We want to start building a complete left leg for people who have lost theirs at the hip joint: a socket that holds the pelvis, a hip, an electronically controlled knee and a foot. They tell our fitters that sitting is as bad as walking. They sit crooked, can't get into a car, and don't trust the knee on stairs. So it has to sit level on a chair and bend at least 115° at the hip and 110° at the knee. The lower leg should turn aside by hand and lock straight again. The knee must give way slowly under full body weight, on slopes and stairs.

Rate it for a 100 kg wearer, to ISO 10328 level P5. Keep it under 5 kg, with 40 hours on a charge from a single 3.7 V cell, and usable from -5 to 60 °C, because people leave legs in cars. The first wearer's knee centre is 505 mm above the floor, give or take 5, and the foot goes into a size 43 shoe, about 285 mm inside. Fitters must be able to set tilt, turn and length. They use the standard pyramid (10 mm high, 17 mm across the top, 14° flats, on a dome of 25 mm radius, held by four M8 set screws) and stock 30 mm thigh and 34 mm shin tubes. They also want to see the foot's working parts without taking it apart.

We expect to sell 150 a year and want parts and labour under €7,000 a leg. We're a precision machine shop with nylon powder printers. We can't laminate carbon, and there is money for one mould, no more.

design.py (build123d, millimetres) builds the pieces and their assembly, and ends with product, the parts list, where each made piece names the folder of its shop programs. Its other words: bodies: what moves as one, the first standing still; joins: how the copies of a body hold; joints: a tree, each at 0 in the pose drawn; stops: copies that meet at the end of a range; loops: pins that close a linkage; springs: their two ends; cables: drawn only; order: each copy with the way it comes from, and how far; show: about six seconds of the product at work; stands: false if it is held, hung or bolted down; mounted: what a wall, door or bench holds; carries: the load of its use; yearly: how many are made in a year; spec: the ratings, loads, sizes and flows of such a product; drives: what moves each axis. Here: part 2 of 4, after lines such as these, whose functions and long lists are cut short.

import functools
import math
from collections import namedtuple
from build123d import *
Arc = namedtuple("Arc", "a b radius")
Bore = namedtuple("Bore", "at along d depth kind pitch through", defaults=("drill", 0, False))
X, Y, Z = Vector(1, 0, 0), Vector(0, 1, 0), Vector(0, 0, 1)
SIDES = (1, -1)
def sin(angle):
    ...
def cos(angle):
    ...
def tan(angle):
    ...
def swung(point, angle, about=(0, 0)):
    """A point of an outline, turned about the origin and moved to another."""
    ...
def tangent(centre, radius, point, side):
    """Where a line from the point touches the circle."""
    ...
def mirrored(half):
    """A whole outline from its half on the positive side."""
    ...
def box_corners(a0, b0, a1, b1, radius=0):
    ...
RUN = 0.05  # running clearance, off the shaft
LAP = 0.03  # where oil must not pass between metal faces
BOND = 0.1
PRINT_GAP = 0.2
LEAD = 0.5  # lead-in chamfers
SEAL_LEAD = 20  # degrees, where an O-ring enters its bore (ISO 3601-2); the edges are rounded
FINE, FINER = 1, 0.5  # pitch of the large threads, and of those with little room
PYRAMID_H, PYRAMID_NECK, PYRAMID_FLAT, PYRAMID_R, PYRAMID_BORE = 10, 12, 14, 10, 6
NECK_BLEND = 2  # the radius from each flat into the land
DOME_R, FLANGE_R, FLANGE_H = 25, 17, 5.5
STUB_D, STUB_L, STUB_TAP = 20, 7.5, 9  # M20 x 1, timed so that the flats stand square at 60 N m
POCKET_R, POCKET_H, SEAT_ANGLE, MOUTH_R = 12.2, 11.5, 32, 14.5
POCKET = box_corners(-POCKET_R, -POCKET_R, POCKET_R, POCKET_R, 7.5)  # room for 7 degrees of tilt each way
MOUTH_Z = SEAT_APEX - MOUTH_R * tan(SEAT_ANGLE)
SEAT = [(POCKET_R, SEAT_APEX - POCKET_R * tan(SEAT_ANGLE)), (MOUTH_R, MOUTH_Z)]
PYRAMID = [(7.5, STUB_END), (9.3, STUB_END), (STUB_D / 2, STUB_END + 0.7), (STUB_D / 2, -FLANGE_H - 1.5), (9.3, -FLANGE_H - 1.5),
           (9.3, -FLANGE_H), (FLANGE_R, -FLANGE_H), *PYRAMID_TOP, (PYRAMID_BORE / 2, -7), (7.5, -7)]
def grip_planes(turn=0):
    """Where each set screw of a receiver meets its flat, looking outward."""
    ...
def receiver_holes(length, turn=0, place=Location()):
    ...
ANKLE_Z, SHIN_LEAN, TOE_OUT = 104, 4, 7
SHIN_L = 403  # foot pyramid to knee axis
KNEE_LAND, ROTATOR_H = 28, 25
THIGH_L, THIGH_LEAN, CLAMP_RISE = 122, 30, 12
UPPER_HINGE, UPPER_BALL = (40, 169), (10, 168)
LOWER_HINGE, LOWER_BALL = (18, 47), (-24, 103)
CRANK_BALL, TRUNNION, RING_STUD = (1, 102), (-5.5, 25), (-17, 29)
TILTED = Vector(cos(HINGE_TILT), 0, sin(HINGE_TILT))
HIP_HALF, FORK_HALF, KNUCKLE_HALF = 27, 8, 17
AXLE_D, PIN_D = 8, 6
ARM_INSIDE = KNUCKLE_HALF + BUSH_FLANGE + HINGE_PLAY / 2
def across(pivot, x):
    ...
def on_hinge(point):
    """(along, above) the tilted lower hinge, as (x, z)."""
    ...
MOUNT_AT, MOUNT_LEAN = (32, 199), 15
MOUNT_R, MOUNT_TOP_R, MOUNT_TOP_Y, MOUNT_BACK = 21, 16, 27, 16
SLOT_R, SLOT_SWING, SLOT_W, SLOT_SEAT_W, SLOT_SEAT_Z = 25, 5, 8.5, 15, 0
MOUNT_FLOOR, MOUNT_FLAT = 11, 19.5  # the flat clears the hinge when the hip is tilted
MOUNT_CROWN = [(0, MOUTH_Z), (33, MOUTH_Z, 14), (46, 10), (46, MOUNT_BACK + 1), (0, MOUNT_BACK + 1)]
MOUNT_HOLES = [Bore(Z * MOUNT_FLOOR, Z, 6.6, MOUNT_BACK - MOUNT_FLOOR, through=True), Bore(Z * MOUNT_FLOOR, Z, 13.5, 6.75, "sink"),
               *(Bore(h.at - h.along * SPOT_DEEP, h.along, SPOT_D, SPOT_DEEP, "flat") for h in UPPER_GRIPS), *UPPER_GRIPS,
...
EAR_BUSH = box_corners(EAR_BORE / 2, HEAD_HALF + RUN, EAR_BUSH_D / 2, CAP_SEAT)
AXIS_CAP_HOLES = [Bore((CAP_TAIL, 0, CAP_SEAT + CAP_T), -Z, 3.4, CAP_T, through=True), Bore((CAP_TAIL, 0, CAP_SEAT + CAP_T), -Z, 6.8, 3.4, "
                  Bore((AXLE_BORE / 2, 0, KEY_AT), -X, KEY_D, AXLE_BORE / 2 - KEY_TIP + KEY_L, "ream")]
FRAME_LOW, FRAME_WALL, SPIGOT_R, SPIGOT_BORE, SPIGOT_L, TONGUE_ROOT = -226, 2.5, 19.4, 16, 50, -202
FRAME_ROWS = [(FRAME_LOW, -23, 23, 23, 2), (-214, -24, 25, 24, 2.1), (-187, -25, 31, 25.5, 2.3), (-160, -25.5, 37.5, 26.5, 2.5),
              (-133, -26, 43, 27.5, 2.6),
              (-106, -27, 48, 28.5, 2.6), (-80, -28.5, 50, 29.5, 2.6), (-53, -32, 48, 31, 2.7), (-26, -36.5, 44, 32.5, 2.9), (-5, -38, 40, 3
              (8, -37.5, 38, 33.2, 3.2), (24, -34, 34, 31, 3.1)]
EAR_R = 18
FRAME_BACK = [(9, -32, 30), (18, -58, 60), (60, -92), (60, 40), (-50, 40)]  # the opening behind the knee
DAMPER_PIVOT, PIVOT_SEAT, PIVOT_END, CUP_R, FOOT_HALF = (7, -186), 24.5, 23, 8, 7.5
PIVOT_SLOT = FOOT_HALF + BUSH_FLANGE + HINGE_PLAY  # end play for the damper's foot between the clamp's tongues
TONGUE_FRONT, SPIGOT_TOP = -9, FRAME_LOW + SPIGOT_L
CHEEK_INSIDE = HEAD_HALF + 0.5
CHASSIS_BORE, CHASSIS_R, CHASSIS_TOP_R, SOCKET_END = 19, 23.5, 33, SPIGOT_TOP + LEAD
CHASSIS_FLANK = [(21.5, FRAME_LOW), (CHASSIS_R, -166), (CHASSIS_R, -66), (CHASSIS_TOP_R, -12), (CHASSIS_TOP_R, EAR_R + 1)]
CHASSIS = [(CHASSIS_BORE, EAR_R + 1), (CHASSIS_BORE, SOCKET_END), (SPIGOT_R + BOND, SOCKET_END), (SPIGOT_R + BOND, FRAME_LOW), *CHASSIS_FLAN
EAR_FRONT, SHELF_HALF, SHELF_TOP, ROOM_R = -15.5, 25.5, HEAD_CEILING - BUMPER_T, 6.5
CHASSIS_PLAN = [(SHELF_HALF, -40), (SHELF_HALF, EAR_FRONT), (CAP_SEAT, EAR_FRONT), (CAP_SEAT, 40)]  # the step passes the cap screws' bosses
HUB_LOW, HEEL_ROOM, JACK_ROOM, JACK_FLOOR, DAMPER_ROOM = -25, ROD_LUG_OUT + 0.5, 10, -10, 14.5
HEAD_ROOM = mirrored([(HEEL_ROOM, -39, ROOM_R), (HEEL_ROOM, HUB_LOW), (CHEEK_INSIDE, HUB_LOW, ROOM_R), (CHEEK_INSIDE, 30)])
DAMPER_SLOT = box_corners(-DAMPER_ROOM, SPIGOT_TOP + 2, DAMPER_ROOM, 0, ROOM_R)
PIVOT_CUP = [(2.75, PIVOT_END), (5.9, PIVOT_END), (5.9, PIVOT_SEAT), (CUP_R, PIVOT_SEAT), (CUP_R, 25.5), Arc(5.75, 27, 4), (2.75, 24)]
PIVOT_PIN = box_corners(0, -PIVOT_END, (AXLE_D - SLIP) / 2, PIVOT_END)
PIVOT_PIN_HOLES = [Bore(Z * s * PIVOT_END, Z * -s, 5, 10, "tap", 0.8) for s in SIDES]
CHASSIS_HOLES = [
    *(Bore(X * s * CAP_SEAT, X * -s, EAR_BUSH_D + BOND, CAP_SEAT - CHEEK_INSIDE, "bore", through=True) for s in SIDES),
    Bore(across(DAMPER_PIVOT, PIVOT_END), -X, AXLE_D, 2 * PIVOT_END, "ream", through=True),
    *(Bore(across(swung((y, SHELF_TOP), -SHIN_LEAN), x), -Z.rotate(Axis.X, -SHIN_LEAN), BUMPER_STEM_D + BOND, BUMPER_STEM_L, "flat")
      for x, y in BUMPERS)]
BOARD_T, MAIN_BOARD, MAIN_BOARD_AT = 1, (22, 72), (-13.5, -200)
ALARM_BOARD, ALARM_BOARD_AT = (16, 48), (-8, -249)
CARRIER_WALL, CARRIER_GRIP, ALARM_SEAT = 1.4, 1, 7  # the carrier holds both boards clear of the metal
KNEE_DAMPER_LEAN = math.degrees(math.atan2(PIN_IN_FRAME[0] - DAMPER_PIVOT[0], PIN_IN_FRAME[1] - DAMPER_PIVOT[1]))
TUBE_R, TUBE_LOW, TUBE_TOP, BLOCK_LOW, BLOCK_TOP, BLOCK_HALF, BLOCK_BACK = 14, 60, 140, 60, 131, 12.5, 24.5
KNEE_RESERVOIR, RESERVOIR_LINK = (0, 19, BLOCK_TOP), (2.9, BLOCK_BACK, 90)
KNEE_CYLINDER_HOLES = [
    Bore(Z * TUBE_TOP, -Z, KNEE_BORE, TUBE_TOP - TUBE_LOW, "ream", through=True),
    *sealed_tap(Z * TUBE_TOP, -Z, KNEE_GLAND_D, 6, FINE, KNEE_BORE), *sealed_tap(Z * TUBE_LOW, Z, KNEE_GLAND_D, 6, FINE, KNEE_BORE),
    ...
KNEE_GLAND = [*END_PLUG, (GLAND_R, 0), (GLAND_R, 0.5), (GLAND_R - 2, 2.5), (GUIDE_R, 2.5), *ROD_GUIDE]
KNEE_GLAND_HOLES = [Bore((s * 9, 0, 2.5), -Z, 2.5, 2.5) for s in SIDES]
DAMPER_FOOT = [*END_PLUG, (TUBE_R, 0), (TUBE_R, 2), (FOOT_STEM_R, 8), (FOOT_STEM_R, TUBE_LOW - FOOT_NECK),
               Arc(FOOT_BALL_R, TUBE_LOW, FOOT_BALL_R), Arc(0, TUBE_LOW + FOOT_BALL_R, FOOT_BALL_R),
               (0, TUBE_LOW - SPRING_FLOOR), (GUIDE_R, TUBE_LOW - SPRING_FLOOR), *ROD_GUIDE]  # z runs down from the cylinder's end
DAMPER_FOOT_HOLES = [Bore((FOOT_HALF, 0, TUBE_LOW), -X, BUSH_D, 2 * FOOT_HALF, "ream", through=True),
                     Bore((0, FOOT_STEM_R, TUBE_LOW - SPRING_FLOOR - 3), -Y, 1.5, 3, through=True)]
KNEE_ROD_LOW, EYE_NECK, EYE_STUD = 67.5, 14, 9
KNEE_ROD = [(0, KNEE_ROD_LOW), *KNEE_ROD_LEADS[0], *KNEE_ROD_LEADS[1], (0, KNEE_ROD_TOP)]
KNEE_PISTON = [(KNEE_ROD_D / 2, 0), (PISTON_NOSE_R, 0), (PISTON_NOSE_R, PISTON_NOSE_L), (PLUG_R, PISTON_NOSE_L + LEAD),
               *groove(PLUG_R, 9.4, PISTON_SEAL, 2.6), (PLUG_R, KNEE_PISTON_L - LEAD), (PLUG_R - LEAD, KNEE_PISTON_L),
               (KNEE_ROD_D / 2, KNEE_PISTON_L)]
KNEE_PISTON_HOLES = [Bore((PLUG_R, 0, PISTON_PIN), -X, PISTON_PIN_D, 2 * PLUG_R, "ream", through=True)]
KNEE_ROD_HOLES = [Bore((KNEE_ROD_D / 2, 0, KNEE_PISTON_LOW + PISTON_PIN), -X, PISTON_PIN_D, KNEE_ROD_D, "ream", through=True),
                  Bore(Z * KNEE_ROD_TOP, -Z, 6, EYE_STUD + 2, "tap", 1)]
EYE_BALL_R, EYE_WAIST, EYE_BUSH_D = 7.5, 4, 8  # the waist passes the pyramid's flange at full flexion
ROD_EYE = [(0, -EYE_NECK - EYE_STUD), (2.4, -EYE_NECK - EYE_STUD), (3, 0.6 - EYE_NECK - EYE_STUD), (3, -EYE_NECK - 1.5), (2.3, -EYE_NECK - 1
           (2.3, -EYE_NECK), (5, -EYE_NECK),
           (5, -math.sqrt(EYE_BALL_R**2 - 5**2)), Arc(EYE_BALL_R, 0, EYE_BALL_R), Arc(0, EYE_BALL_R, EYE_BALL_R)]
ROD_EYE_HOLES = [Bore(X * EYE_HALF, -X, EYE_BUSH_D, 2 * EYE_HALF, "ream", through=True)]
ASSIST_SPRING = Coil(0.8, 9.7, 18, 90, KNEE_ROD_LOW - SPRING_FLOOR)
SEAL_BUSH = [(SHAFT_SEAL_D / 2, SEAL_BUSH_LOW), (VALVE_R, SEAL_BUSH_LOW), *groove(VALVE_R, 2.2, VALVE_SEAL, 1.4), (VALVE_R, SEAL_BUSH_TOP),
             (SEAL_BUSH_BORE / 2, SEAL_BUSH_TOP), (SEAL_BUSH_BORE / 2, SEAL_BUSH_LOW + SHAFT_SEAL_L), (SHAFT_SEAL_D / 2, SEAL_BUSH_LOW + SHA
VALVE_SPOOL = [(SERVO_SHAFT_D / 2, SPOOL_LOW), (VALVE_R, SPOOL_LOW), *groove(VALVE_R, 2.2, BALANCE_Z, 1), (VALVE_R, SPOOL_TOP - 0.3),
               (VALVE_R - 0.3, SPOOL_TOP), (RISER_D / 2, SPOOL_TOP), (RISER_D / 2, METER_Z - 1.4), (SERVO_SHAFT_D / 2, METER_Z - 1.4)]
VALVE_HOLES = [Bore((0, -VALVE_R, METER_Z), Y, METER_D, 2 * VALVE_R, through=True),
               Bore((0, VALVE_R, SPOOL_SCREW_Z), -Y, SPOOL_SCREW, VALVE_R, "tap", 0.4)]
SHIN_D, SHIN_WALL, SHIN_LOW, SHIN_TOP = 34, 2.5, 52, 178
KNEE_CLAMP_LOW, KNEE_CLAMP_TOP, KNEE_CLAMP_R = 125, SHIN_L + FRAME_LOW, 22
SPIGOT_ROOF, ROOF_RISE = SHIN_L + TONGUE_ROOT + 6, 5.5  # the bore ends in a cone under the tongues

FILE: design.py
KNEE_CLAMP = [(SHIN_D / 2 + LEAD, KNEE_CLAMP_LOW), (19, KNEE_CLAMP_LOW), (KNEE_CLAMP_R, KNEE_CLAMP_LOW + 4), (KNEE_CLAMP_R, 164),
              (23, KNEE_CLAMP_TOP), (SPIGOT_R, KNEE_CLAMP_TOP),
              (SPIGOT_R, SHIN_L + SPIGOT_TOP - 1), (SPIGOT_R - 1, SHIN_L + SPIGOT_TOP), (0, SHIN_L + SPIGOT_TOP), (0, SPIGOT_ROOF),
              (SPIGOT_BORE - ROOF_RISE, SPIGOT_ROOF), (SPIGOT_BORE, SPIGOT_ROOF - ROOF_RISE), (SPIGOT_BORE, SHIN_TOP),
              (SHIN_D / 2 + RUN / 2, SHIN_TOP), (SHIN_D / 2 + RUN / 2, KNEE_CLAMP_LOW + LEAD)]
PINCH_Y, PINCH_LEVELS, PINCH_EAR, PINCH_BACK, PINCH_SPAN = 21.5, (142, 157), 9, 26.5, (134, 163)
PINCH_SLIT_TOP = KNEE_CLAMP_TOP - 6
KNEE_CLAMP_HOLES = [*(hole for z in PINCH_LEVELS for hole in pinch_holes(PINCH_Y, z)),
                    Bore(across(DAMPER_PIVOT, SPIGOT_R) + Z * SHIN_L, -X, AXLE_D, 2 * SPIGOT_R, "ream", through=True)]
TICK_W, TICK_L, TICK_DEEP, TICK_ROOT, TURN_TICKS = 1, 2.5, 0.3, 19.5, (-20, -10, 0, 10, 20)
LENGTH_TICKS = [KNEE_CLAMP_LOW - 2 - 5 * k for k in range(5)]
GAUGE_Z, NUT_LOW, NUT_TOP, NUT_R, NUT_LIP, SLEEVE_OUT, GAUGE_SLEEVE_TOP = 44, 12, 35, 22.7, 29, 19.5, 57
SLEEVE_SEAT, TUBE_LAP = 25, 40  # the gauges lie on the receiver's neck, and its spigot carries the ankle moment into the tube
TUBE_INSIDE = SHIN_D / 2 - SHIN_WALL
ANKLE_RECEIVER = [*SEAT, (17, MOUTH_Z), (19.3, 3), (19.3, 12), (RING_THREAD / 2, 14), (RING_THREAD / 2, 21.5), (20.2, 22.3), (20.2, SLEEVE_SEAT),
                  (SHIN_D / 2, SLEEVE_SEAT), (SHIN_D / 2, SHIN_LOW), (TUBE_INSIDE - BOND, SHIN_LOW), (TUBE_INSIDE - BOND, SHIN_LOW + TUBE_LAP - LEAD),
                  (TUBE_INSIDE - BOND - LEAD, SHIN_LOW + TUBE_LAP), (POCKET_R, SHIN_LOW + TUBE_LAP)]
ANKLE_HOLES = [*receiver_holes(13.5), *(Bore((0, s * SHIN_D / 2, GAUGE_Z + 5), Y * -s, 2.5, 5, through=True) for s in SIDES)]  # and the gauges' leads
RING_NUT = [(RING_THREAD / 2, NUT_LOW), (NUT_R - 1, NUT_LOW), (NUT_R, NUT_LOW + 2), (NUT_R, NUT_TOP - 4), Arc(SLEEVE_OUT + 0.6, NUT_TOP, 4.5),
            (SLEEVE_OUT + BOND, NUT_TOP), (SLEEVE_OUT + BOND, NUT_LIP),
            (21.2, NUT_LIP), (21.2, 24), (RING_THREAD / 2, 24)]
GAUGE_SLEEVE = [(20.3, SLEEVE_SEAT), (20.3, NUT_LIP), (SLEEVE_OUT, NUT_LIP), (SLEEVE_OUT, GAUGE_SLEEVE_TOP - 1), (SLEEVE_OUT - 1, GAUGE_SLEEVE_TOP),
                (SHIN_D / 2 + RUN, GAUGE_SLEEVE_TOP), (SHIN_D / 2 + RUN, SHIN_LOW), (18.3, SHIN_LOW), (18.3, SLEEVE_SEAT)]

SPRING_HALF, SPRING_T, C_TOP, C_FLOOR, C_LOW, C_BEND, C_NOSE = 18, 7, -21, -75, -85, 16.5, -24
C_TOE, TOE_LOW, TOE_T, TOE_SPLIT, ARCH = -146, -82, 6, -106, -24
CONTROL_FLAT = (C_TOP - SPRING_T - C_FLOOR) / 2
C_SPRING = [(C_TOE, TOE_LOW), (TOE_SPLIT, TOE_LOW, 100), (ARCH, C_LOW), (C_BEND, C_LOW), Arc(C_BEND, C_TOP, (C_TOP - C_LOW) / 2), (C_NOSE, C_TOP),
            (C_NOSE, C_TOP - SPRING_T), (C_BEND, C_TOP - SPRING_T), Arc(C_BEND, C_FLOOR, -CONTROL_FLAT), (ARCH, C_FLOOR), (C_TOE, TOE_LOW + TOE_T, 2)]
TOE_SCREWS = (-139, -124)
C_SPRING_HOLES = [Bore(Z * C_TOP, -Z, 8.5, SPRING_T, through=True), Bore(Z * C_LOW, Z, 6.6, C_FLOOR - C_LOW, through=True),
                  Bore(Z * C_LOW, Z, 13.5, 6.75, "sink"), *(Bore((0, y, TOE_LOW), Z, 5, TOE_T + 0.3, "tap", 0.8, True) for y in TOE_SCREWS)]
CONTROL_HALF, CONTROL_R, CONTROL_IN, CONTROL_PAD, CONTROL_Z = 15, 25, 20.5, 15.5, C_FLOOR + CONTROL_FLAT
CONTROL_HOLES = [Bore(Z * (CONTROL_Z + s * CONTROL_FLAT), Z * -s, d, CONTROL_FLAT - CONTROL_PAD, "tap", pitch, True)
                 for s, d, pitch in ((1, 8, 1.25), (-1, 6, 1))]
SOLE_DROP, INSOLE, BASE_T, HEEL_T, PAD_T, PAD_SPAN, KEEL_TIP = 103.6, 6, 4, 6, 6, (-12, C_BEND), -162


def on_insole(y, rise=0):
    """A point over the shell's insole, as (y, z) along the shin."""
    return swung((y, INSOLE + rise - SOLE_DROP), -SHIN_LEAN)


BASE_SPRING = [on_insole(KEEL_TIP), on_insole(-152), (-148, TOE_LOW - BASE_T), (TOE_SPLIT - 2, TOE_LOW - BASE_T, 150),
               (ARCH, C_LOW - PAD_T - HEEL_T, 100), (24, C_LOW - PAD_T - HEEL_T, 25), (*on_insole(46), 20), on_insole(56), (*on_insole(56, BASE_T), 2),
               (*on_insole(46, BASE_T), 16), (25, C_LOW - PAD_T, 25), (ARCH, C_LOW - PAD_T, 100), (TOE_SPLIT, TOE_LOW, 50), (-148, TOE_LOW),
               (*on_insole(KEEL_TIP, 3), 1.5)]
BASE_HOLES = [Bore((0, y, TOE_LOW - BASE_T), Z, d, depth, kind, 0, kind == "drill") for y in TOE_SCREWS
              for d, depth, kind in ((5.5, BASE_T, "drill"), (11.3, 5.65, "sink"))]
ADAPTER_PLAN, ADAPTER_LIP = box_corners(-20, -29, 20, 27, 12), 4
ADAPTER_DOME = [(0, -FLANGE_H), (FLANGE_R, -FLANGE_H), Arc(36, -21, -45), (36, -30), (0, -30)]
ADAPTER_FLOOR = -FLANGE_H - STUB_TAP - 1.5
ADAPTER_HOLES = [Bore(Z * -FLANGE_H, -Z, STUB_D, STUB_TAP, "tap", FINE), Bore(Z * ADAPTER_FLOOR, -Z, 8.5, ADAPTER_FLOOR - C_TOP, through=True)]

# ---- Foot shell, cast in polyurethane foam, on the floor under the ankle
# Rows: z, front, back, half width in front, half width at the heel, fullness, shift of the front along x and its rake toward the big toe
FOOT_ROWS = [(-4, -168, 55, 43, 22, 3.2, 1, 0.35), (4, -184, 67, 51, 31, 3.3, 1, 0.35), (12, -190, 72, 54, 36, 3.3, 0, 0.35),
             (20, -182, 72, 53, 37, 3.1, -1, 0.35), (28, -159, 71, 49, 36, 2.9, -4, 0.3),
             (37, -131, 69, 44, 35, 2.7, -6, 0.2), (49, -99, 67, 39, 33, 2.6, -5, 0.1), (62, -73, 65, 35, 32, 2.6, -3, 0),
             (77, -55, 64, 33, 31, 2.7, -1, 0), (90, -47, 64, 32, 31, 2.8, 0, 0),
             (100, -45, 64, 31, 30, 2.8, 0, 0)]
SHELL_TOP, FOOT_CAP_T, SHELL_DRAFT, HEEL_SEAM, MOULD_BACK = 89.5, 6, 0.6, 46, 90
ANKLE_OPENING, ANKLE_FLOOR = (-40, 58, 25.5, 25.5, 2.8), 72
# The springs slide in through the heel, which the cap closes
KEEL_ROOM = [(KEEL_TIP - PRINT_GAP, INSOLE), (MOULD_BACK, INSOLE), (MOULD_BACK, ANKLE_FLOOR), (-34, ANKLE_FLOOR), (-62, 44, 60), (-144, 18.5, 10),
             (-152, 10.6), (KEEL_TIP - PRINT_GAP, INSOLE + 3.2)]
HEEL_CLIP = [(20, 0), (56.2, 0), (56.2, INSOLE + BASE_T), (53, INSOLE + BASE_T), (53, 13), (62, 15), (62, 25), (53, 42), (53, SHELL_TOP),
             (20, SHELL_TOP)]
# Toes: x and y of the tip, radius, length, rise, turn inward
TOES = [(-28, -201, 12.5, 62, 5, -2), (-7.5, -201, 9.5, 60, 11, 0), (6.5, -197, 9.2, 58, 12, 0), (19.5, -190, 9, 54, 11, 0),
        (32.5, -180, 8.4, 48, 8, -2)]
FOOT_WINDOW = [(-102, 9, 4), (-110, 25, 14), (-38, 61, 50), (MOULD_BACK, 62), (MOULD_BACK, 14.5)]


# ---------------------------------------------------------------- sketches and features


def segments(points):
    """An outline as pieces (start, end, middle), where middle is None on a straight one."""
    flat, ends = [Vector(p[0], p[1]) for p in points], []
    for k, (point, here) in enumerate(zip(points, flat)):
        before, after = flat[k - 1] - here, flat[(k + 1) % len(flat)] - here
        if isinstance(point, Arc):
            rise = abs(point.radius) - math.sqrt(max(point.radius**2 - before.length**2 / 4, 0))
            ends.append((here, here + before / 2 + Z.cross(before).normalized() * math.copysign(rise, point.radius)))
        elif len(point) > 2 and point[2]:
            u, v = before.normalized(), after.normalized()
            half = math.degrees(math.acos(u.dot(v))) / 2
            ends += [(here + u * point[2] / tan(half), None),
                     (here + v * point[2] / tan(half), here + (u + v).normalized() * point[2] * (1 / sin(half) - 1))]
        else:
            ends.append((here, None))
    return [(ends[k - 1][0], end, middle) for k, (end, middle) in enumerate(ends) if (end - ends[k - 1][0]).length > 1e-6]


def outline(points, plane=Plane.XY):
    return plane * Face(Wire([Edge.make_three_point_arc(a, m, b) if m is not None else Edge.make_line(a, b) for a, b, m in segments(points)]))


def disc(radius, centre=(0, 0), plane=Plane.XY):
    return plane * Face(Wire.make_circle(radius, Plane((*centre, 0))))


def side_plane(x):
    return Plane.YZ.offset(x)


def front_plane(y):
    return Plane.XZ.offset(-y)


def grown(corners, by):
    """A rounded box, larger all round."""
    (a0, b0, radius), _, (a1, b1, _), _ = corners
    return box_corners(a0 - by, b0 - by, a1 + by, b1 + by, radius + by)


def pear(big, small, apart):
    """The outline round a circle at the origin and a smaller one above it."""
    lean = math.degrees(math.asin((big - small) / apart))
    a, b = swung((big, 0), lean), swung((small, 0), lean, (0, apart))
    return [Arc(*a, big), b, Arc(-b[0], b[1], small), (-a[0], a[1]), Arc(0, -big, big)]


def drill(holes):
    """Cuts holes in the open part. A blind thread has its core hole 1.5 pitches deeper, a blind reamed hole its pilot."""
    cutters = []
    for h in holes:
        mouth = Plane(Vector(h.at), z_dir=h.along)
        if h.kind == "sink":
            cutters.append(Solid.make_cone(h.d / 2, 0, h.depth, mouth))
            continue
        if h.kind == "lead":
            cutters.append(Solid.make_cone(h.d / 2 + h.depth * tan(SEAL_LEAD), h.d / 2, h.depth, mouth))
            continue
        cutters.append(Solid.make_cylinder(h.d / 2, h.depth, mouth))
        if h.kind == "tap" and not h.through:
            cutters.append(Solid.make_cylinder((h.d - h.pitch) / 2, h.depth + 1.5 * h.pitch, mouth))
        if h.kind == "ream" and not h.through:
            cutters.append(Solid.make_cylinder(h.d / 2 - 0.1, h.depth + 0.5, mouth))
    for cutter in cutters:
        add(cutter, mode=Mode.SUBTRACT)


def eased(rows, count):
    """Rows at even steps, on curves that pass through the given ones and never overshoot them."""
    steps = [math.hypot(b[0] - a[0], max(abs(v - u) for u, v in zip(a[1:], b[1:]))) for a, b in zip(rows, rows[1:])]
    rates = [[(v - u) / h for u, v in zip(a, b)] for a, b, h in zip(rows, rows[1:], steps)]
    slopes = [rates[0], *([2 * p * q / (p + q) if p * q > 0 else 0 for p, q in zip(a, b)] for a, b in zip(rates, rates[1:])), rates[-1]]
    out = []
    for i in range(count):
        s, k = i * sum(steps) / (count - 1), 0
        while k < len(steps) - 1 and s > steps[k]:
            s, k = s - steps[k], k + 1
        t, h = s / steps[k], steps[k]
        out.append([(1 + 2 * t) * (1 - t) ** 2 * a + t * (1 - t) ** 2 * h * p + t * t * (3 - 2 * t) * b + t * t * (t - 1) * h * q
                    for a, b, p, q in zip(rows[k], rows[k + 1], slopes[k], slopes[k + 1])])
    return out


def oval(z, front, back, wide_front, wide_back, full, shift=0, rake=0, count=16):
    """A level section: an oval of that fullness (2 is an ellipse), whose front may be wider, shifted and slanted."""
    points = []
    for k in range(count):
        u, v = (math.copysign(abs(t) ** (2 / full), t) for t in (round(sin(360 * k / count), 9), round(cos(360 * k / count), 9)))
        fore = (1 - v) / 2
        x = u * (wide_back + (wide_front - wide_back) * fore)
        points.append((x + shift * fore**3, back + (front - back) * fore + rake * x * fore**3, z))
    return Face(Wire([Edge.make_spline(points, periodic=True, parameters=list(range(count + 1)))]))


def turned(points, holes=()):
    """A lathe piece from its half section."""
    with BuildPart() as piece:
        revolve(outline(points, Plane.XZ), Axis.Z)
        drill(holes)
    return piece.part


def cut_pyramid():
    """The four flats of a standard pyramid, blended into its land."""
    flank = [(PYRAMID_NECK / 2, 0, NECK_BLEND), (PYRAMID_R + 1, 0), (PYRAMID_R + 1, PYRAMID_H + 1),
             (PYRAMID_NECK / 2 + (PYRAMID_H + 1) * tan(PYRAMID_FLAT), PYRAMID_H + 1)]
    for turn in range(0, 360, 90):
        extrude(Rot(0, 0, turn) * outline(flank, Plane.XZ), PYRAMID_R + 1, both=True, mode=Mode.SUBTRACT)


def cut_receiver(floor, place=Location()):
    """The seat for a pyramid's dome, and the pocket in which the pyramid tilts."""
    mouth = Plane(place)
    seat = [(0, MOUTH_Z - 20), (MOUTH_R, MOUTH_Z - 20), *SEAT[::-1], (0, SEAT[0][1])]
    revolve(place * outline(seat, Plane.XZ), Axis(mouth.origin, mouth.z_dir), mode=Mode.SUBTRACT)
    extrude(outline(POCKET, mouth.offset(MOUTH_Z)), floor - MOUTH_Z, dir=mouth.z_dir, mode=Mode.SUBTRACT)


def cut_flats(half, low, high):
    """Two flats across x, between two heights."""
    for s in SIDES:
        extrude(outline(box_corners(-15, low, 15, high), side_plane(s * half)), 15, dir=X * s, mode=Mode.SUBTRACT)


def cut_driver_slot(z, way):
    extrude(outline(box_corners(-6, -SLOT_WIDE / 2, 6, SLOT_WIDE / 2), Plane.XY.offset(z)), SLOT_DEEP, dir=way, mode=Mode.SUBTRACT)


# ---------------------------------------------------------------- where the modules stand

SHIN = Pos(0, 0, ANKLE_Z) * Rot(SHIN_LEAN, 0, 0)
ANKLE = SHIN * Rot(0, 0, TOE_OUT)
FOOT = ANKLE * Rot(-SHIN_LEAN, 0, 0) * Pos(0, 0, -SOLE_DROP)
KNEE = SHIN * Pos(0, 0, SHIN_L)
HEAD = Pos(KNEE.position)
ROTATOR = HEAD * Pos(0, 0, KNEE_LAND)
LOW_CLAMP = ROTATOR * Pos(0, 0, ROTATOR_H + CLAMP_RISE) * Rot(THIGH_LEAN, 0, 0)
TOP_CLAMP = LOW_CLAMP * Pos(0, 0, THIGH_L) * Rot(180, 0, 0)
HIP = Pos(TOP_CLAMP.position + Z * (CLAMP_RISE + FLANGE_H))
MOUNT = HIP * Plane(across(MOUNT_AT, 0), x_dir=-X, z_dir=MOUNT_WAY).location
HIP_DAMPER = HIP * Pos(across(TRUNNION, 0)) * Rot(-HIP_DAMPER_LEAN, 0, 0)
KNEE_DAMPER = KNEE * Pos(across(DAMPER_PIVOT, 0)) * Rot(-KNEE_DAMPER_LEAN, 0, 0)
UPRIGHT = Rot(-SHIN_LEAN, 0, 0)  # the head's axes, seen from the frame
FLIP = Rot(180, 0, 0)


def facing(at, way):
    return Plane(Vector(at), z_dir=way).location


HIP_OIL_AT, KNEE_OIL_AT = HIP_DAMPER * facing(HIP_RESERVOIR, X), KNEE_DAMPER * Pos(KNEE_RESERVOIR)


# ---------------------------------------------------------------- socket


@functools.cache
def pelvis(wall):
    """The socket's outer form, or that form made smaller by a wall's thickness."""
    low, top = SOCKET_ROWS[0][0], SOCKET_ROWS[-1][0]
    sections = []
    for z, belly, pubis, groin, ridge_x, ridge_y, side, hip, seat_x, seat_y, back in eased(SOCKET_ROWS, 24):
        pad = (wall > 0) * cos(90 * min(1, (z - low) / (PAD_TOP - low)))
        plan = [(SOCKET_EDGE, belly), (-28, pubis + MOUNT_PAD * pad), (8, groin + MOUNT_PAD * pad), (ridge_x, ridge_y + RIDGE_PAD * (wall > 0)),
                (side, (ridge_y + 45) / 2), (hip, 45), (seat_x, seat_y), (0, back - 3), (SOCKET_EDGE, back)]
        points = [(SOCKET_EDGE - wall / 4 + (x - SOCKET_EDGE) * (1 - wall / 170), SOCKET_MID + (y - SOCKET_MID) * (1 - wall / 80),
                   z + SEAT_PAD * pad + wall * (1.2 - (z - low) / (top - low))) for x, y in plan]
        sections.append(Face(Wire([Edge.make_spline(points, parameters=list(range(len(points)))), Edge.make_line(points[-1], points[0])])))
    return Solid.make_loft([s.outer_wire() for s in sections])


def trim_socket(proud):
    (edge, knee, radius), (floor_x, floor_z), far = SOCKET_TRIM
    top = SOCKET_TOP + proud
    extrude(outline([(edge - proud, top, 4), (edge - proud, knee, radius), (floor_x - proud, floor_z), far, (far[0], top)], Plane.XZ), 200, both=True,
            mode=Mode.INTERSECT)


def plate_outline(larger=0):
    return pear(MOUNT_R - PLATE_SMALLER + larger, MOUNT_TOP_R - PLATE_SMALLER + larger, MOUNT_TOP_Y)


def make_socket():
    seat = Plane(MOUNT)
    with BuildPart() as socket:
        add(pelvis(0))
        pad = plate_outline(PLATE_SMALLER + 1)
        extrude(outline(pad, seat.offset(MOUNT_BACK)), 14, dir=seat.z_dir)
        extrude(outline(pad, seat.offset(MOUNT_BACK)), 20, dir=-seat.z_dir, mode=Mode.SUBTRACT)
        add(pelvis(SOCKET_WALL), mode=Mode.SUBTRACT)
        trim_socket(0)
        extrude(outline(plate_outline(PRINT_GAP), seat.offset(PLATE_FRONT)), 20, dir=seat.z_dir, mode=Mode.SUBTRACT)
        extrude(outline(grown(PLATE_BOSS, PRINT_GAP), seat.offset(MOUNT_BACK - 1)), 10, dir=seat.z_dir, mode=Mode.SUBTRACT)
    return socket.part


def make_liner():
    with BuildPart() as liner:
        add(pelvis(SOCKET_WALL + BOND))
        add(pelvis(SOCKET_WALL + LINER_WALL), mode=Mode.SUBTRACT)
        trim_socket(LINER_PROUD)
    return liner.part


def make_lamination_plate():
    with BuildPart() as plate:
        extrude(outline(plate_outline(), Plane.XY.offset(PLATE_FRONT)), PLATE_BACK - PLATE_FRONT, dir=Z)
        extrude(outline(PLATE_BOSS, Plane.XY.offset(MOUNT_BACK)), PLATE_FRONT - MOUNT_BACK, dir=Z)
        drill(PLATE_HOLES)
    return plate.part


def make_hip_mount():
    with BuildPart() as mount:
        extrude(outline(pear(MOUNT_R, MOUNT_TOP_R, MOUNT_TOP_Y), Plane.XY.offset(MOUNT_BACK)), MOUNT_BACK - MOUTH_Z + 1, dir=-Z)
        revolve(outline(MOUNT_CROWN, Plane.YZ.rotated((0, 0, 180))), Axis.Z, mode=Mode.INTERSECT)
        extrude(outline(box_corners(-30, -30, 30, -MOUNT_FLAT)), 20, both=True, mode=Mode.SUBTRACT)
        cut_receiver(MOUNT_FLOOR, Rot(0, 0, 45))
        for width, floor in ((SLOT_W, MOUNT_BACK), (SLOT_SEAT_W, SLOT_SEAT_Z)):  # the curved slot sets abduction
            with BuildSketch(Plane.XY.offset(floor)):
                SlotArc(Edge.make_circle(SLOT_R, start_angle=90 - SLOT_SWING, end_angle=90 + SLOT_SWING), width)
            extrude(amount=25, dir=-Z, mode=Mode.SUBTRACT)
        drill(MOUNT_HOLES)
    return mount.part


# ---------------------------------------------------------------- hip


def make_pyramid():
    with BuildPart() as pyramid:
        revolve(outline(PYRAMID, Plane.XZ), Axis.Z)
        cut_pyramid()
    return pyramid.part

def make_upper_body():
    with BuildPart() as body:
        extrude(outline(BODY_SIDE, Plane.YZ), 20, both=True)
        extrude(outline(BODY_TAPER, Plane.XZ), 60, both=True, mode=Mode.INTERSECT)
        ramp = Plane(across(RAMP_TOP, 0), x_dir=X, z_dir=(0, -sin(RAMP_ANGLE), cos(RAMP_ANGLE)))
        extrude(outline(box_corners(-FORK_HALF, -45, FORK_HALF, 0, 4), ramp), 60, both=True, mode=Mode.SUBTRACT)
        extrude(disc(NOTCH_R, plane=Plane(across(on_mount(SLOT_R, 0), 0), z_dir=MOUNT_WAY)), 40, both=True, mode=Mode.SUBTRACT)
        drill(BODY_HOLES)
    return body.part


def make_rear_link():
    hinge = Plane(across(LOWER_HINGE, 0), x_dir=Y, z_dir=TILTED)
    with BuildPart() as link:
        extrude(outline(REAR_SIDE, Plane.YZ), HIP_HALF, both=True)
        flanks = link.faces().filter_by(Plane.YZ)
        chamfer([e for f in flanks for e in f.edges() if e.center().Z > 16], REAR_BEVEL)
        legs = [(-LEG_R, 0), Arc(LEG_R, 0, LEG_R), (40, 0), (40, -60), (-40, -60), (-40, 0)]
        extrude(outline(legs, hinge), 60, both=True, mode=Mode.SUBTRACT)
        gap = [on_hinge(p) for p in box_corners(-ARM_INSIDE, -20, ARM_INSIDE, LEG_ROOM, 2)]
        extrude(outline(gap, Plane.XZ), 60, both=True, mode=Mode.SUBTRACT)
        sill = Plane(across(WINDOW_SILL, 0), x_dir=X, z_dir=(0, -cos(WINDOW_SLOPE), -sin(WINDOW_SLOPE)))
        extrude(outline(box_corners(-ARM_INSIDE, 0, ARM_INSIDE, 90, WINDOW_R), sill), 70, both=True, mode=Mode.SUBTRACT)
        scoop = across(SCOOP_TO, 0) - across(SCOOP_FROM, 0)
        extrude(disc(SCOOP_R, plane=Plane(across(SCOOP_FROM, 0), z_dir=scoop)), 70, mode=Mode.SUBTRACT)
        drill(REAR_HOLES)
    return link.part


def make_front_link():
    low_eye = swung((EYE_R, 0), 235, LOWER_BALL)
    side = [tangent(UPPER_BALL, EYE_R, LINK_BACK, 1), Arc(*swung((EYE_R, 0), 90, UPPER_BALL), EYE_R),
            Arc(*tangent(UPPER_BALL, EYE_R, LINK_THROAT, -1), EYE_R), LINK_THROAT,
            tangent(LOWER_BALL, EYE_R, LINK_THROAT, 1), Arc(*low_eye, EYE_R), Arc(*swung((EYE_R, 0), 270, LOWER_BALL), EYE_R),
            swung((CRANK_R, 0), 270, CRANK_BALL), Arc(*tangent(CRANK_BALL, CRANK_R, LINK_BACK, -1), CRANK_R), LINK_BACK]
    with BuildPart() as link:
        extrude(outline(side, Plane.YZ), LINK_FLARE + 1, both=True)
        extrude(outline(LINK_PLAN, Plane.XZ), 60, both=True, mode=Mode.INTERSECT)
        flanks = [f for f in link.faces() if abs(f.normal_at().X) > 0.9]
        rims = [e for e in link.edges() if sum(e in f.edges() for f in flanks) == 1]
        fillet(rims, LINK_EDGE_R)
        for s in SIDES:  # the lower eye is narrower, to pass the cover
            extrude(disc(CHEEK_R, LOWER_BALL, side_plane(s * LINK_HALF)), 5, dir=X * s, mode=Mode.SUBTRACT)
        y, z = CRANK_BALL
        extrude(outline(box_corners(-CRANK_SLOT / 2, z - 30, CRANK_SLOT / 2, z + CRANK_ROOM + 2, 2.9), front_plane(y - CRANK_ROOM)), 40, dir=Y,
                mode=Mode.SUBTRACT)
        drill(LINK_HOLES)
    return link.part


def make_spacer():
    return turned(SPACER)


def make_ring_spool():
    return turned(SPOOL)


def make_hip_housing():
    y, z = LOWER_BALL
    base = [(-40, -1), (40, -1), on_hinge((50, -LEG_ROOM)), on_hinge((KNUCKLE_HALF, -LEG_ROOM, 2)), on_hinge((KNUCKLE_HALF, LUG_R)),
            on_hinge((-KNUCKLE_HALF, LUG_R)), on_hinge((-KNUCKLE_HALF, -LEG_ROOM, 2)), on_hinge((-50, -LEG_ROOM))]
    with BuildPart() as housing:
        extrude(outline(base, front_plane(WALL_BACK)), HOUSING_BACK - WALL_BACK, dir=Y)
        extrude(outline(WALL_SIDE, Plane.YZ), 30, both=True)
        extrude(outline(mirrored([(HIP_HALF, -40), (HIP_HALF, HOUSING_BACK + 0.01, 6)])), 120, dir=Z, mode=Mode.INTERSECT)
        revolve(outline(BOWL, Plane.YZ.rotated((0, 0, 180))), Axis.Z, mode=Mode.INTERSECT)
        extrude(outline(box_corners(-WALL_INSIDE, ROOM_FLOOR, WALL_INSIDE, BRIDGE_LOW, 6), front_plane(ROOM_BACK)), 50, dir=-Y, mode=Mode.SUBTRACT)
        extrude(outline(box_corners(-WALL_INSIDE, 60, WALL_INSIDE, 120), front_plane(BRIDGE_BACK)), ROOM_BACK - BRIDGE_BACK, dir=Y,
                mode=Mode.SUBTRACT)
        hinge = Plane(across(LOWER_HINGE, 0), x_dir=Y, z_dir=TILTED)
        r = LUG_R + 0.2
        extrude(outline([(r, 0), Arc(-r, 0, r), (-r, 12), (r, 12)], hinge), KNUCKLE_HALF + 0.5, both=True, mode=Mode.SUBTRACT)
        fork = [(y - LUG_R, BRIDGE_LOW), (BRIDGE_BACK, BRIDGE_LOW), (BRIDGE_BACK, BRIDGE_TOP), (y + LUG_R, z), Arc(y - LUG_R, z, LUG_R)]
        extrude(outline(fork, Plane.YZ), LUG_OUT, both=True)
        extrude(outline(box_corners(-FORK_HALF, BRIDGE_LOW + 6, FORK_HALF, 130, 3), front_plane(BRIDGE_BACK + 1)), 30, dir=-Y, mode=Mode.SUBTRACT)
        drill(HOUSING_HOLES)
    return housing.part


def make_trunnion():
    with BuildPart() as pin:
        revolve(outline(TRUNNION_PIN, Plane.XZ), Axis.Z)
        cut_driver_slot(HIP_HALF, -Z)
    return pin.part


@functools.cache
def cover_form(wall):
    """The cover's outside, or the room inside it."""
    back = HOUSING_FRONT - BOND
    with BuildPart() as form:
        loft([outline(mirrored([(half - wall * 0.6, front + wall, 3), (wide - wall, back + wall), (wide - wall, back + 5)]), Plane.XY.offset(z))
              for z, front, half, wide in eased(COVER_ROWS, 12)])
        revolve(outline([(0, wall * 1.4), (FLANGE_R, wall * 1.4), Arc(41 - wall, 34, 52), (50 - wall, 60), (50 - wall, 120), (0, 120)], Plane.YZ),
                Axis.Z, mode=Mode.INTERSECT)
        extrude(outline([(-45, -5), (0, -5), (0, COVER_TOP - wall), (-35.2 + wall, COVER_TOP - wall, 10 - wall), (-35.2 + wall, 100), (-45, 60)],
                        Plane.YZ), 40, both=True, mode=Mode.INTERSECT)
    return form.part


def badge_plane():
    low, high = COVER_ROWS[0], COVER_ROWS[2]
    return Plane((0, COVER_ROWS[1][1] + 0.8, BADGE_Z), x_dir=X, z_dir=(0, low[0] - high[0], high[1] - low[1]))


def make_hip_cover():
    y, z = CATCH_AT
    with BuildPart() as cover:
        add(cover_form(0))
        add(cover_form(COVER_WALL), mode=Mode.SUBTRACT)
        extrude(outline(box_corners(-40, -5, 40, 120), front_plane(HOUSING_FRONT - BOND)), 20, dir=Y, mode=Mode.SUBTRACT)
        extrude(outline(box_corners(-COVER_SLOT, LOWER_BALL[1] - EYE_R, COVER_SLOT, 130, 2), Plane.XZ), 50, dir=-Y, mode=Mode.SUBTRACT)
        seam = Plane.XY.offset(COVER_SEAM)
        extrude(outline(box_corners(-40, -50, 40, COVER_ROWS[2][1] + 0.8), seam), 0.5, both=True, mode=Mode.SUBTRACT)
        with BuildSketch(badge_plane()):
            Ellipse(BADGE_A + PRINT_GAP, BADGE_B + PRINT_GAP)
        extrude(amount=5, mode=Mode.SUBTRACT)
        for s in SIDES:  # clips
            face = WALL_INSIDE - PRINT_GAP
            extrude(outline(box_corners(-33, z - 12, y + 3, z + 2), side_plane(s * face)), 2.6, dir=X * -s)
            barb = [(s * (face + rise), y + along) for rise, along in ((0, -1.3), (1, -1.3), (1, -0.6), (0, 1.5))]
            extrude(outline(barb, Plane.XY.offset(z)), 1.3, both=True)
    return cover.part


def make_badge():
    with BuildPart() as badge:
        with BuildSketch():
            Ellipse(BADGE_A, BADGE_B)
        extrude(amount=1.5)
    return badge.part


def make_hip_cylinder():
    plan = [(BARREL_R, 0), Arc(-BARREL_R, 0, BARREL_R), (-BARREL_R, BARREL_FRONT, 2), (BARREL_R, BARREL_FRONT, 2)]
    with BuildPart() as cylinder:
        extrude(outline(plan, Plane.XY.offset(BARREL_LOW)), BARREL_TOP - BARREL_LOW, dir=Z)
        extrude(outline(box_corners(-BARREL_R, THROTTLE_FRONT, BARREL_R, -10, 2), Plane.XY.offset(LOW_GALLERY)), 5, both=True)
        extrude(outline(box_corners(-TRUNNION_PAD, -PAD_HALF, TRUNNION_PAD, PAD_HALF, 1), Plane.XY), PAD_HALF, both=True)
        extrude(disc(CHANNEL_D / 2, (0, CHANNEL_Y), Plane.XY.offset(CHANNEL_LOW)), CHANNEL_TOP - CHANNEL_LOW,
                mode=Mode.SUBTRACT)  # the return channel
        drill(HIP_CYLINDER_HOLES)
    return cylinder.part


def make_hip_sleeve():
    return turned(SLEEVE, SLEEVE_HOLES)


def make_hip_gland():
    return turned(HIP_GLAND, HIP_GLAND_HOLES)


def make_hip_piston():
    return turned(HIP_PISTON)


def make_hip_rod():
    with BuildPart() as rod:
        revolve(outline(HIP_ROD, Plane.XZ), Axis.Z)
        cut_flats(ROD_EYE_W / 2, HIP_DAMPER_L - 12, HIP_DAMPER_L + 12)
        drill(HIP_ROD_HOLES)
    return rod.part


def make_buffer():
    """Ends extension."""
    return turned(BUFFER)


def make_hip_reservoir_piston():
    return turned(HIP_OIL.piston)


def make_hip_reservoir_cap():
    return turned(HIP_OIL.cap)


def make_hip_reservoir_spring():
    return coil(HIP_OIL.spring)


def make_throttle():
    with BuildPart() as throttle:
        revolve(outline(THROTTLE, Plane.XZ), Axis.Z)
        cut_driver_slot(0, -Z)
    return throttle.part


# ---------------------------------------------------------------- thigh and rotator


def make_angled_clamp():
    with BuildPart() as clamp:
        revolve(outline(CLAMP, Plane.XZ), Axis.Z)
        extrude(disc(30, plane=Plane(CLAMP_MOUTH).offset(MOUTH_Z)), -15, mode=Mode.SUBTRACT)
        cut_receiver(POCKET_H, CLAMP_MOUTH)
        extrude(outline(box_corners(-SLIT / 2, CLAMP_L - CLAMP_SLIT_L, SLIT / 2, CLAMP_L + 5, SLIT / 2), Plane.XZ), 20, dir=Y, mode=Mode.SUBTRACT)
        drill(CLAMP_HOLES)
    return clamp.part


def lug_plan(outside, inside, ear, back, z=0):
    """A ring with the lug of a pinch screw."""
    with BuildSketch() as plan:
        Circle(outside)
        add(outline(box_corners(-ear, 0, ear, back, 2)))
        fillet([v for v in plan.vertices() if abs(math.hypot(v.X, v.Y) - outside) < 0.01 and v.Y > 1], 4.5)
        Circle(inside, mode=Mode.SUBTRACT)
    return Pos(0, 0, z) * plan.face()


def make_clamp_collar():
    with BuildPart() as collar:
        extrude(lug_plan(COLLAR_R, CLAMP_SLEEVE_R + RUN / 2, COLLAR_EAR, COLLAR_LUG), COLLAR_H, dir=Z)
        extrude(outline(box_corners(-SLIT / 2, 0, SLIT / 2, 30)), COLLAR_H, dir=Z, mode=Mode.SUBTRACT)
        drill(COLLAR_HOLES)
    return collar.part


def make_thigh_tube():
    return turned(box_corners(THIGH_D / 2 - THIGH_WALL, TUBE_STOP, THIGH_D / 2, THIGH_L - TUBE_STOP))


def make_rotator_body():
    with BuildPart() as body:
        revolve(outline(ROTATOR_BODY, Plane.XZ), Axis.Z)
        cut_receiver(ROTATOR_FLOOR)
        revolve(outline(box_corners(ROTOR_TRACK[0], ROTOR_LOW, ROTOR_TRACK[1], ROTATOR_FLOOR), Plane.XZ), Axis.Z, mode=Mode.SUBTRACT)
        drill(ROTATOR_HOLES)
    return body.part


def make_rotor():
    with BuildPart() as rotor:
        revolve(outline(ROTOR, Plane.XZ), Axis.Z)
        cut_pyramid()
        drill(ROTOR_HOLES)
    return rotor.part


def make_rotator_ring():
    return turned(ROTATOR_RING, ROTATOR_RING_HOLES)


def make_rotator_cover():
    nose = Plane(Z * LOCK_Z, x_dir=Z.cross(LOCK_WAY), z_dir=LOCK_WAY)
    with BuildPart() as cover:
        revolve(outline([(0, MOUTH_Z), *ROTATOR_COVER[1:4], (0, ROTATOR_TOP)], Plane.XZ), Axis.Z)
        loft([outline(box_corners(-half, -NOSE_HALF, half, high, 5), nose.offset(r))
              for r, half, high in ((12, 16, 9.5), (26, 9, 9), (NOSE_END, NOSE_HALF, NOSE_HALF))], ruled=True)
        revolve(outline([(0, MOUTH_Z), ROTATOR_COVER[0], *ROTATOR_COVER[:3:-1], (0, ROTATOR_TOP)], Plane.XZ), Axis.Z, mode=Mode.SUBTRACT)
        with BuildSketch(nose.offset(15)):
            Circle(LOCK_D / 2 + PRINT_GAP)
            split(bisect_by=Plane.ZX.offset(LOCK_FLAT + PRINT_GAP), keep=Keep.BOTTOM)
        extrude(amount=LOCK_STOP - 15, mode=Mode.SUBTRACT)
        drill([Bore(nose.offset(r).origin, LOCK_WAY, d + 2 * PRINT_GAP, 20) for r, d in ((15, LOCK_STEM), (LOCK_SEAT, 2 * BUTTON_R))])
        drill([Bore(p.offset(8).origin, p.z_dir, 8.4, 12) for p in grip_planes()])
    return cover.part


def make_lock_pin():
    with BuildPart() as pin:
        revolve(outline(LOCK_PIN, Plane.XZ), Axis.Z)
        for floor, end in ((GATE_FLOOR, LOCK_GATE[1]), (LOCK_FLAT, LOCK_STOP)):
            extrude(outline(box_corners(floor, LOCK_GATE[0], LOCK_D, end), Plane.YZ), LOCK_D, both=True, mode=Mode.SUBTRACT)
    return pin.part


def make_button():
    return turned(BUTTON)


def coil(spring):
    return turned(box_corners(spring.outer / 2 - spring.wire, 0, spring.outer / 2, spring.fitted))


def make_lock_spring():
    return coil(LOCK_SPRING)


# ---------------------------------------------------------------- knee


def make_knee_head():
    with BuildPart() as head:
        extrude(outline(HEAD_SIDE, Plane.YZ), HEAD_HALF + 1, both=True)
        extrude(outline(HEAD_PLAN), 30, both=True, mode=Mode.INTERSECT)
        extrude(outline(HEAD_LUG, Plane.YZ), ROD_LUG_OUT, both=True)
        extrude(disc(FLANGE_R, plane=Plane.XY.offset(HEAD_TOP)), HEAD_CEILING - HEAD_TOP)
        slot = [(-40, -30), (40, -30), (40, FORK_LOW), (5, FORK_LOW), (5, HEAD_CEILING), (-40, HEAD_CEILING)]
        extrude(outline(slot, Plane.YZ), HEAD_SLOT, both=True, mode=Mode.SUBTRACT)
        extrude(outline(EYE_SLOT), 30, dir=Z, mode=Mode.SUBTRACT)
        extrude(disc(HEAD_BORE / 2, plane=Plane.YZ), HEAD_HALF, both=True, mode=Mode.SUBTRACT)
        with BuildSketch(Plane.YZ):
            SlotArc(Edge.make_circle(LEAD_WAY_R, start_angle=LEAD_WAY_ANGLES[0], end_angle=LEAD_WAY_ANGLES[1]), LEAD_WAY_W)
        extrude(amount=HEAD_HALF, dir=-X, mode=Mode.SUBTRACT)
        drill(HEAD_HOLES)
    return head.part


def make_knee_cap():
    with BuildPart() as cap:
        loft([oval(z, -36.5 + inset, 36, 32 - inset, 32 - inset, 3.1) for z, inset in ((RIM_Z + 0.5, 0), (18, 0.8), (20, 2.8), (CAP_TOP, 6))])
        extrude(outline(box_corners(-40, CAP_BACK, 40, 45)), 30, dir=Z, mode=Mode.SUBTRACT)
        extrude(outline([(x + math.copysign(PRINT_GAP, x), y - PRINT_GAP, *r) for x, y, *r in HEAD_PLAN]), HEAD_DECK, dir=Z, mode=Mode.SUBTRACT)
        extrude(disc(FLANGE_R + PRINT_GAP), 30, mode=Mode.SUBTRACT)
        drill([Bore((x, y, CAP_TOP), -Z, JACK_D, 5) for x, y in JACKS])
    return cap.part


@functools.cache
def calf(wall):
    """The knee frame's outer form, or that form made smaller by a wall's thickness."""
    rows = eased(FRAME_ROWS, 22)
    rows[0][0] -= wall / 4
    return Solid.make_loft([oval(z, front + wall, back - wall, half - wall, half - wall, full).outer_wire() for z, front, back, half, full in rows])


def cut_opening(rim):
    """Cuts the open part down to its rim in front, round the ears, and along the opening behind the knee."""
    side = [swung((-50, rim[0][1]), -SHIN_LEAN), *(swung(p, -SHIN_LEAN) for p in rim), Arc(0, EAR_R, -EAR_R),
            Arc(*tangent((0, 0), EAR_R, FRAME_BACK[0], 1), -EAR_R)]
    extrude(outline([*side, *FRAME_BACK], Plane.YZ), 50, both=True, mode=Mode.SUBTRACT)


def make_knee_frame():
    with BuildPart() as room:  # the walls are solid round the spigot and beside the ears
        add(calf(FRAME_WALL))
        extrude(outline(box_corners(-CHEEK_INSIDE, -60, CHEEK_INSIDE, 60), Plane.XY.offset(SPIGOT_TOP)), 250, dir=Z, mode=Mode.INTERSECT)
    with BuildPart() as seat:
        revolve(outline([(0, EAR_R + 1), (0, FRAME_LOW), *((r + BOND, z) for r, z in CHASSIS_FLANK)], Plane.XZ), Axis.Z)
        extrude(outline(mirrored([(x + BOND, y - BOND) for x, y in CHASSIS_PLAN])), 250, both=True, mode=Mode.INTERSECT)
    with BuildPart() as frame:
        add(calf(0))
        add(room.part, mode=Mode.SUBTRACT)
        cut_opening([(-math.sqrt(EAR_R**2 - RIM_Z**2), RIM_Z)])
        for s in SIDES:
            cap = Plane(cap_seat(s)).offset(CAP_SEAT)
            extrude(outline(axis_cap_outline(0.5), cap), CAP_SEAT - CHEEK_INSIDE - BOND, dir=X * -s)
            extrude(outline(axis_cap_outline(CAP_GAP), cap), 5, dir=X * s, mode=Mode.SUBTRACT)
            tail = cap.from_local_coords((CAP_TAIL, 0))
            drill([Bore(X * s * SHELF_HALF, X * s, 2 * CAP_R + CAP_GAP, 10), Bore(tail, X * -s, 4, 5),
                   Bore(across(DAMPER_PIVOT, s * PIVOT_SEAT), X * s, 2 * CUP_R + 0.4, 5)])
        add(seat.part, mode=Mode.SUBTRACT)
        drill([Bore(across(DAMPER_PIVOT, -30), X, 12, 60)])
    return frame.part

def make_knee_chassis():
    with BuildPart() as chassis:
        revolve(outline(CHASSIS, Plane.XZ), Axis.Z)
        extrude(outline(mirrored(CHASSIS_PLAN)), 250, both=True, mode=Mode.INTERSECT)
        cut_opening([(-EAR_R, SHELF_TOP), (-EAR_R, 0)])
        for room, floor in ((HEAD_ROOM, CHASSIS_FLOOR), (DAMPER_SLOT, 0)):
            extrude(outline(room, front_plane(floor)), 80, dir=Y, mode=Mode.SUBTRACT)
        extrude(outline(box_corners(-JACK_ROOM, -40, JACK_ROOM, 0), Plane(UPRIGHT).offset(JACK_FLOOR)), 40, mode=Mode.SUBTRACT)
        drill(CHASSIS_HOLES)
    return chassis.part


def make_board_carrier():
    """Lies in the chassis' bore: slots for the main board, and a foot in the clamp's bore for the alarm board."""
    (y, z), half, alarm_half = MAIN_BOARD_AT, MAIN_BOARD[0] / 2, ALARM_BOARD[0] / 2
    slot = box_corners(-half - PRINT_GAP, y - BOND, half + PRINT_GAP, y + BOARD_T + BOND)
    with BuildPart() as carrier:
        with BuildSketch(Plane.XY.offset(TONGUE_ROOT)):
            Circle(CHASSIS_BORE - BOND)
            add(outline(box_corners(-20, -20, 20, y + BOARD_T + CARRIER_WALL)), mode=Mode.INTERSECT)
        extrude(amount=z + MAIN_BOARD[1] - TONGUE_ROOT)
        with BuildSketch(Plane.XY.offset(z)):
            Circle(CHASSIS_BORE - BOND - CARRIER_WALL)
            Rectangle(2 * (half - CARRIER_GRIP), 40, mode=Mode.INTERSECT)
            add(outline(slot))
        extrude(amount=MAIN_BOARD[1], mode=Mode.SUBTRACT)
        extrude(outline(slot, Plane.XY.offset(z + MAIN_BOARD[1] - 1)), 1, taper=-25, mode=Mode.SUBTRACT)
        with BuildSketch(Plane.XY.offset(z)):
            Circle(SPIGOT_BORE - PRINT_GAP)
            add(outline(box_corners(-alarm_half, -20, alarm_half, ALARM_BOARD_AT[0])), mode=Mode.INTERSECT)
        extrude(amount=ALARM_BOARD_AT[1] + ALARM_BOARD[1] - ALARM_SEAT - z)
    return carrier.part


def cap_seat(side):
    """An axis cap's axes on that side: its tail points forward and a little down."""
    return Plane((0, 0, 0), x_dir=(0, -cos(CAP_TURN), -sin(CAP_TURN)), z_dir=X * side).location


def axis_cap_outline(larger=0):
    r, tail = CAP_R + larger, CAP_TAIL_R + larger
    waist = (r + 1, tail, 7)
    a = tangent((0, 0), r + 0.001, (r + 1, tail), 1)
    return [(CAP_TAIL, -tail), Arc(CAP_TAIL, tail, tail), waist, a, Arc(-r, 0, r), Arc(a[0], -a[1], r), (r + 1, -tail, 7)]


def make_axis_cap():
    with BuildPart() as cap:
        extrude(outline(axis_cap_outline(), Plane.XY.offset(CAP_SEAT)), CAP_T, dir=Z)
        spigot, boss, step = (AXLE_BORE - LAP) / 2, (EAR_BORE - LAP) / 2, HEAD_HALF + RUN
        revolve(outline([(0, CELL_ROOM), (spigot - LEAD, CELL_ROOM), (spigot, CELL_ROOM + LEAD), (spigot, step), (boss, step), (boss, CAP_SEAT),
                         (0, CAP_SEAT)], Plane.XZ), Axis.Z)
        drill(AXIS_CAP_HOLES)
    return cap.part


def make_knee_axle():
    with BuildPart() as axle:
        revolve(outline(KNEE_AXLE, Plane.XZ), Axis.Z)
        with BuildSketch(Plane.XZ):
            with Locations(*((0, s * HEAD_HALF) for s in SIDES)):
                SlotCenterToCenter(2 * (HEAD_HALF - KEY_SLOT_END), KEY_SLOT, rotation=90)
        extrude(amount=BEARING_ID, dir=-Y, mode=Mode.SUBTRACT)
        drill(KNEE_AXLE_HOLES)
    return axle.part


def make_ear_bush():
    return turned(EAR_BUSH)


def make_cell_cup():
    return turned(CELL_CUP)


def make_bumper():
    return turned(BUMPER)


def make_pivot_pin():
    return turned(PIVOT_PIN, PIVOT_PIN_HOLES)


def make_pivot_cup():
    return turned(PIVOT_CUP)


def make_knee_cylinder():
    with BuildPart() as cylinder:
        extrude(disc(TUBE_R, plane=Plane.XY.offset(TUBE_LOW)), TUBE_TOP - TUBE_LOW)
        extrude(outline(box_corners(-BLOCK_HALF, 0, BLOCK_HALF, BLOCK_BACK, 3), Plane.XY.offset(BLOCK_LOW)), BLOCK_TOP - BLOCK_LOW, dir=Z)
        fillet([e for e in cylinder.edges().filter_by(Axis.Z) if abs(math.hypot(e.center().X, e.center().Y) - TUBE_R) < 0.01 and e.center().Y > 1], 7)
        drill(KNEE_CYLINDER_HOLES)
    return cylinder.part


def make_knee_gland():
    return turned(KNEE_GLAND, KNEE_GLAND_HOLES)


def make_damper_foot():
    with BuildPart() as foot:
        revolve(outline(DAMPER_FOOT, Plane.XZ), Axis.Z)
        cut_flats(FOOT_HALF, TUBE_LOW - 12, TUBE_LOW + 12)
        drill(DAMPER_FOOT_HOLES)
    return foot.part


def make_knee_rod():
    return turned(KNEE_ROD, KNEE_ROD_HOLES)


def make_knee_piston():
    return turned(KNEE_PISTON, KNEE_PISTON_HOLES)


def make_rod_eye():
    with BuildPart() as eye:
        revolve(outline(ROD_EYE, Plane.XZ), Axis.Z)
        with BuildSketch(Plane.YZ) as side:
            Circle(EYE_R_OUT)
            add(outline(mirrored([(8, -EYE_NECK - EYE_STUD), (8, -EYE_NECK), (EYE_WAIST, -10, 4), (EYE_WAIST, 0)])))
            fillet([v for v in side.vertices() if abs(math.hypot(v.X, v.Y) - EYE_R_OUT) < 0.01 and v.Y < -1], 4)
        extrude(amount=EYE_HALF, both=True, mode=Mode.INTERSECT)
        drill(ROD_EYE_HOLES)
    return eye.part


def make_valve_spool():
    return turned(VALVE_SPOOL, VALVE_HOLES)


def make_seal_bush():
    return turned(SEAL_BUSH)


def make_assist_spring():
    return coil(ASSIST_SPRING)


def make_reservoir_piston():
    return turned(KNEE_OIL.piston)


def make_reservoir_cap():
    return turned(KNEE_OIL.cap)


def make_reservoir_spring():
    return coil(KNEE_OIL.spring)


def board(size):
    with BuildPart() as blank:
        extrude(outline(box_corners(-size[0] / 2, 0, size[0] / 2, size[1])), BOARD_T, dir=Z)
    return blank.part


def make_main_board():
    return board(MAIN_BOARD)


def make_alarm_board():
    return board(ALARM_BOARD)


def make_knee_clamp():
    with BuildPart() as clamp:
        revolve(outline(KNEE_CLAMP, Plane.XZ), Axis.Z)
        extrude(lug_plan(KNEE_CLAMP_R, SHIN_D / 2 + 1, PINCH_EAR, PINCH_BACK, PINCH_SPAN[0]), PINCH_SPAN[1] - PINCH_SPAN[0], dir=Z)
        extrude(outline(box_corners(-SLIT / 2, KNEE_CLAMP_LOW - 5, SLIT / 2, PINCH_SLIT_TOP, SLIT / 2), Plane.XZ), 30, dir=Y, mode=Mode.SUBTRACT)
        for room in (box_corners(-PIVOT_SLOT, -25, PIVOT_SLOT, 25), box_corners(-25, -25, 25, TONGUE_FRONT)):
            extrude(outline(room, Plane.XY.offset(SHIN_L + TONGUE_ROOT)), SPIGOT_L, dir=Z, mode=Mode.SUBTRACT)
        for turn in TURN_TICKS:  # the scale for toe-out
            tick = outline(box_corners(-TICK_W / 2, -25, TICK_W / 2, -TICK_ROOT, TICK_W / 2), Plane.XY.offset(KNEE_CLAMP_LOW))
            extrude(Rot(0, 0, turn) * tick, TICK_L, dir=Z, mode=Mode.SUBTRACT)
        drill(KNEE_CLAMP_HOLES)
    return clamp.part


# ---------------------------------------------------------------- shin and foot


def make_shin_tube():
    with BuildPart() as tube:
        revolve(outline(box_corners(TUBE_INSIDE, SHIN_LOW, SHIN_D / 2, SHIN_TOP), Plane.XZ), Axis.Z)
        face, r = front_plane(TICK_DEEP - SHIN_D / 2), TICK_W / 2
        extrude(outline(box_corners(-r, LENGTH_TICKS[-1] - r, r, LENGTH_TICKS[0] + r, r), face), 1, dir=-Y, mode=Mode.SUBTRACT)
        for z in LENGTH_TICKS:  # the scale for length
            extrude(outline(box_corners(-r, z - r, TICK_L, z + r, r), face), 1, dir=-Y, mode=Mode.SUBTRACT)
    return tube.part


def make_gauge_sleeve():
    return turned(GAUGE_SLEEVE)


def make_ring_nut():
    return turned(RING_NUT)


def make_ankle_receiver():
    with BuildPart() as receiver:
        revolve(outline(ANKLE_RECEIVER, Plane.XZ), Axis.Z)
        cut_receiver(POCKET_H)
        drill(ANKLE_HOLES)
    return receiver.part


def make_foot_adapter():
    with BuildPart() as adapter:
        extrude(outline(ADAPTER_PLAN), C_TOP - ADAPTER_LIP, dir=Z)
        revolve(outline(ADAPTER_DOME, Plane.XZ), Axis.Z, mode=Mode.INTERSECT)
        extrude(outline(box_corners(-30, C_NOSE - RUN, 30, 40), Plane.XY.offset(C_TOP)), 10, dir=-Z, mode=Mode.SUBTRACT)
        drill(ADAPTER_HOLES)
    return adapter.part


def make_c_spring():
    with BuildPart() as spring:
        extrude(outline(C_SPRING, Plane.YZ), SPRING_HALF, both=True)
        drill(C_SPRING_HOLES)
    return spring.part


def make_base_spring():
    with BuildPart() as spring:
        extrude(outline(BASE_SPRING, Plane.YZ), SPRING_HALF, both=True)
        drill(BASE_HOLES)
    return spring.part


def make_control_ring():
    with BuildPart() as ring:
        with BuildSketch(Plane.YZ.shift_origin((0, 0, CONTROL_Z))):
            Circle(CONTROL_R)
            Rectangle(3 * CONTROL_R, 2 * CONTROL_FLAT, mode=Mode.INTERSECT)
            SlotOverall(2 * CONTROL_IN, 2 * CONTROL_PAD, mode=Mode.SUBTRACT)
        extrude(amount=CONTROL_HALF, both=True)
        drill(CONTROL_HOLES)
    return ring.part


def make_heel_pad():
    with BuildPart() as pad:
        extrude(outline(box_corners(1 - SPRING_HALF, PAD_SPAN[0], SPRING_HALF - 1, PAD_SPAN[1], 4)), PAD_T, dir=Z)
    return pad.part


@functools.cache
def last():
    """The foot's outer form without its toes."""
    return Solid.make_loft([oval(*row).outer_wire() for row in eased(FOOT_ROWS, 28)]).split(Plane.XY)
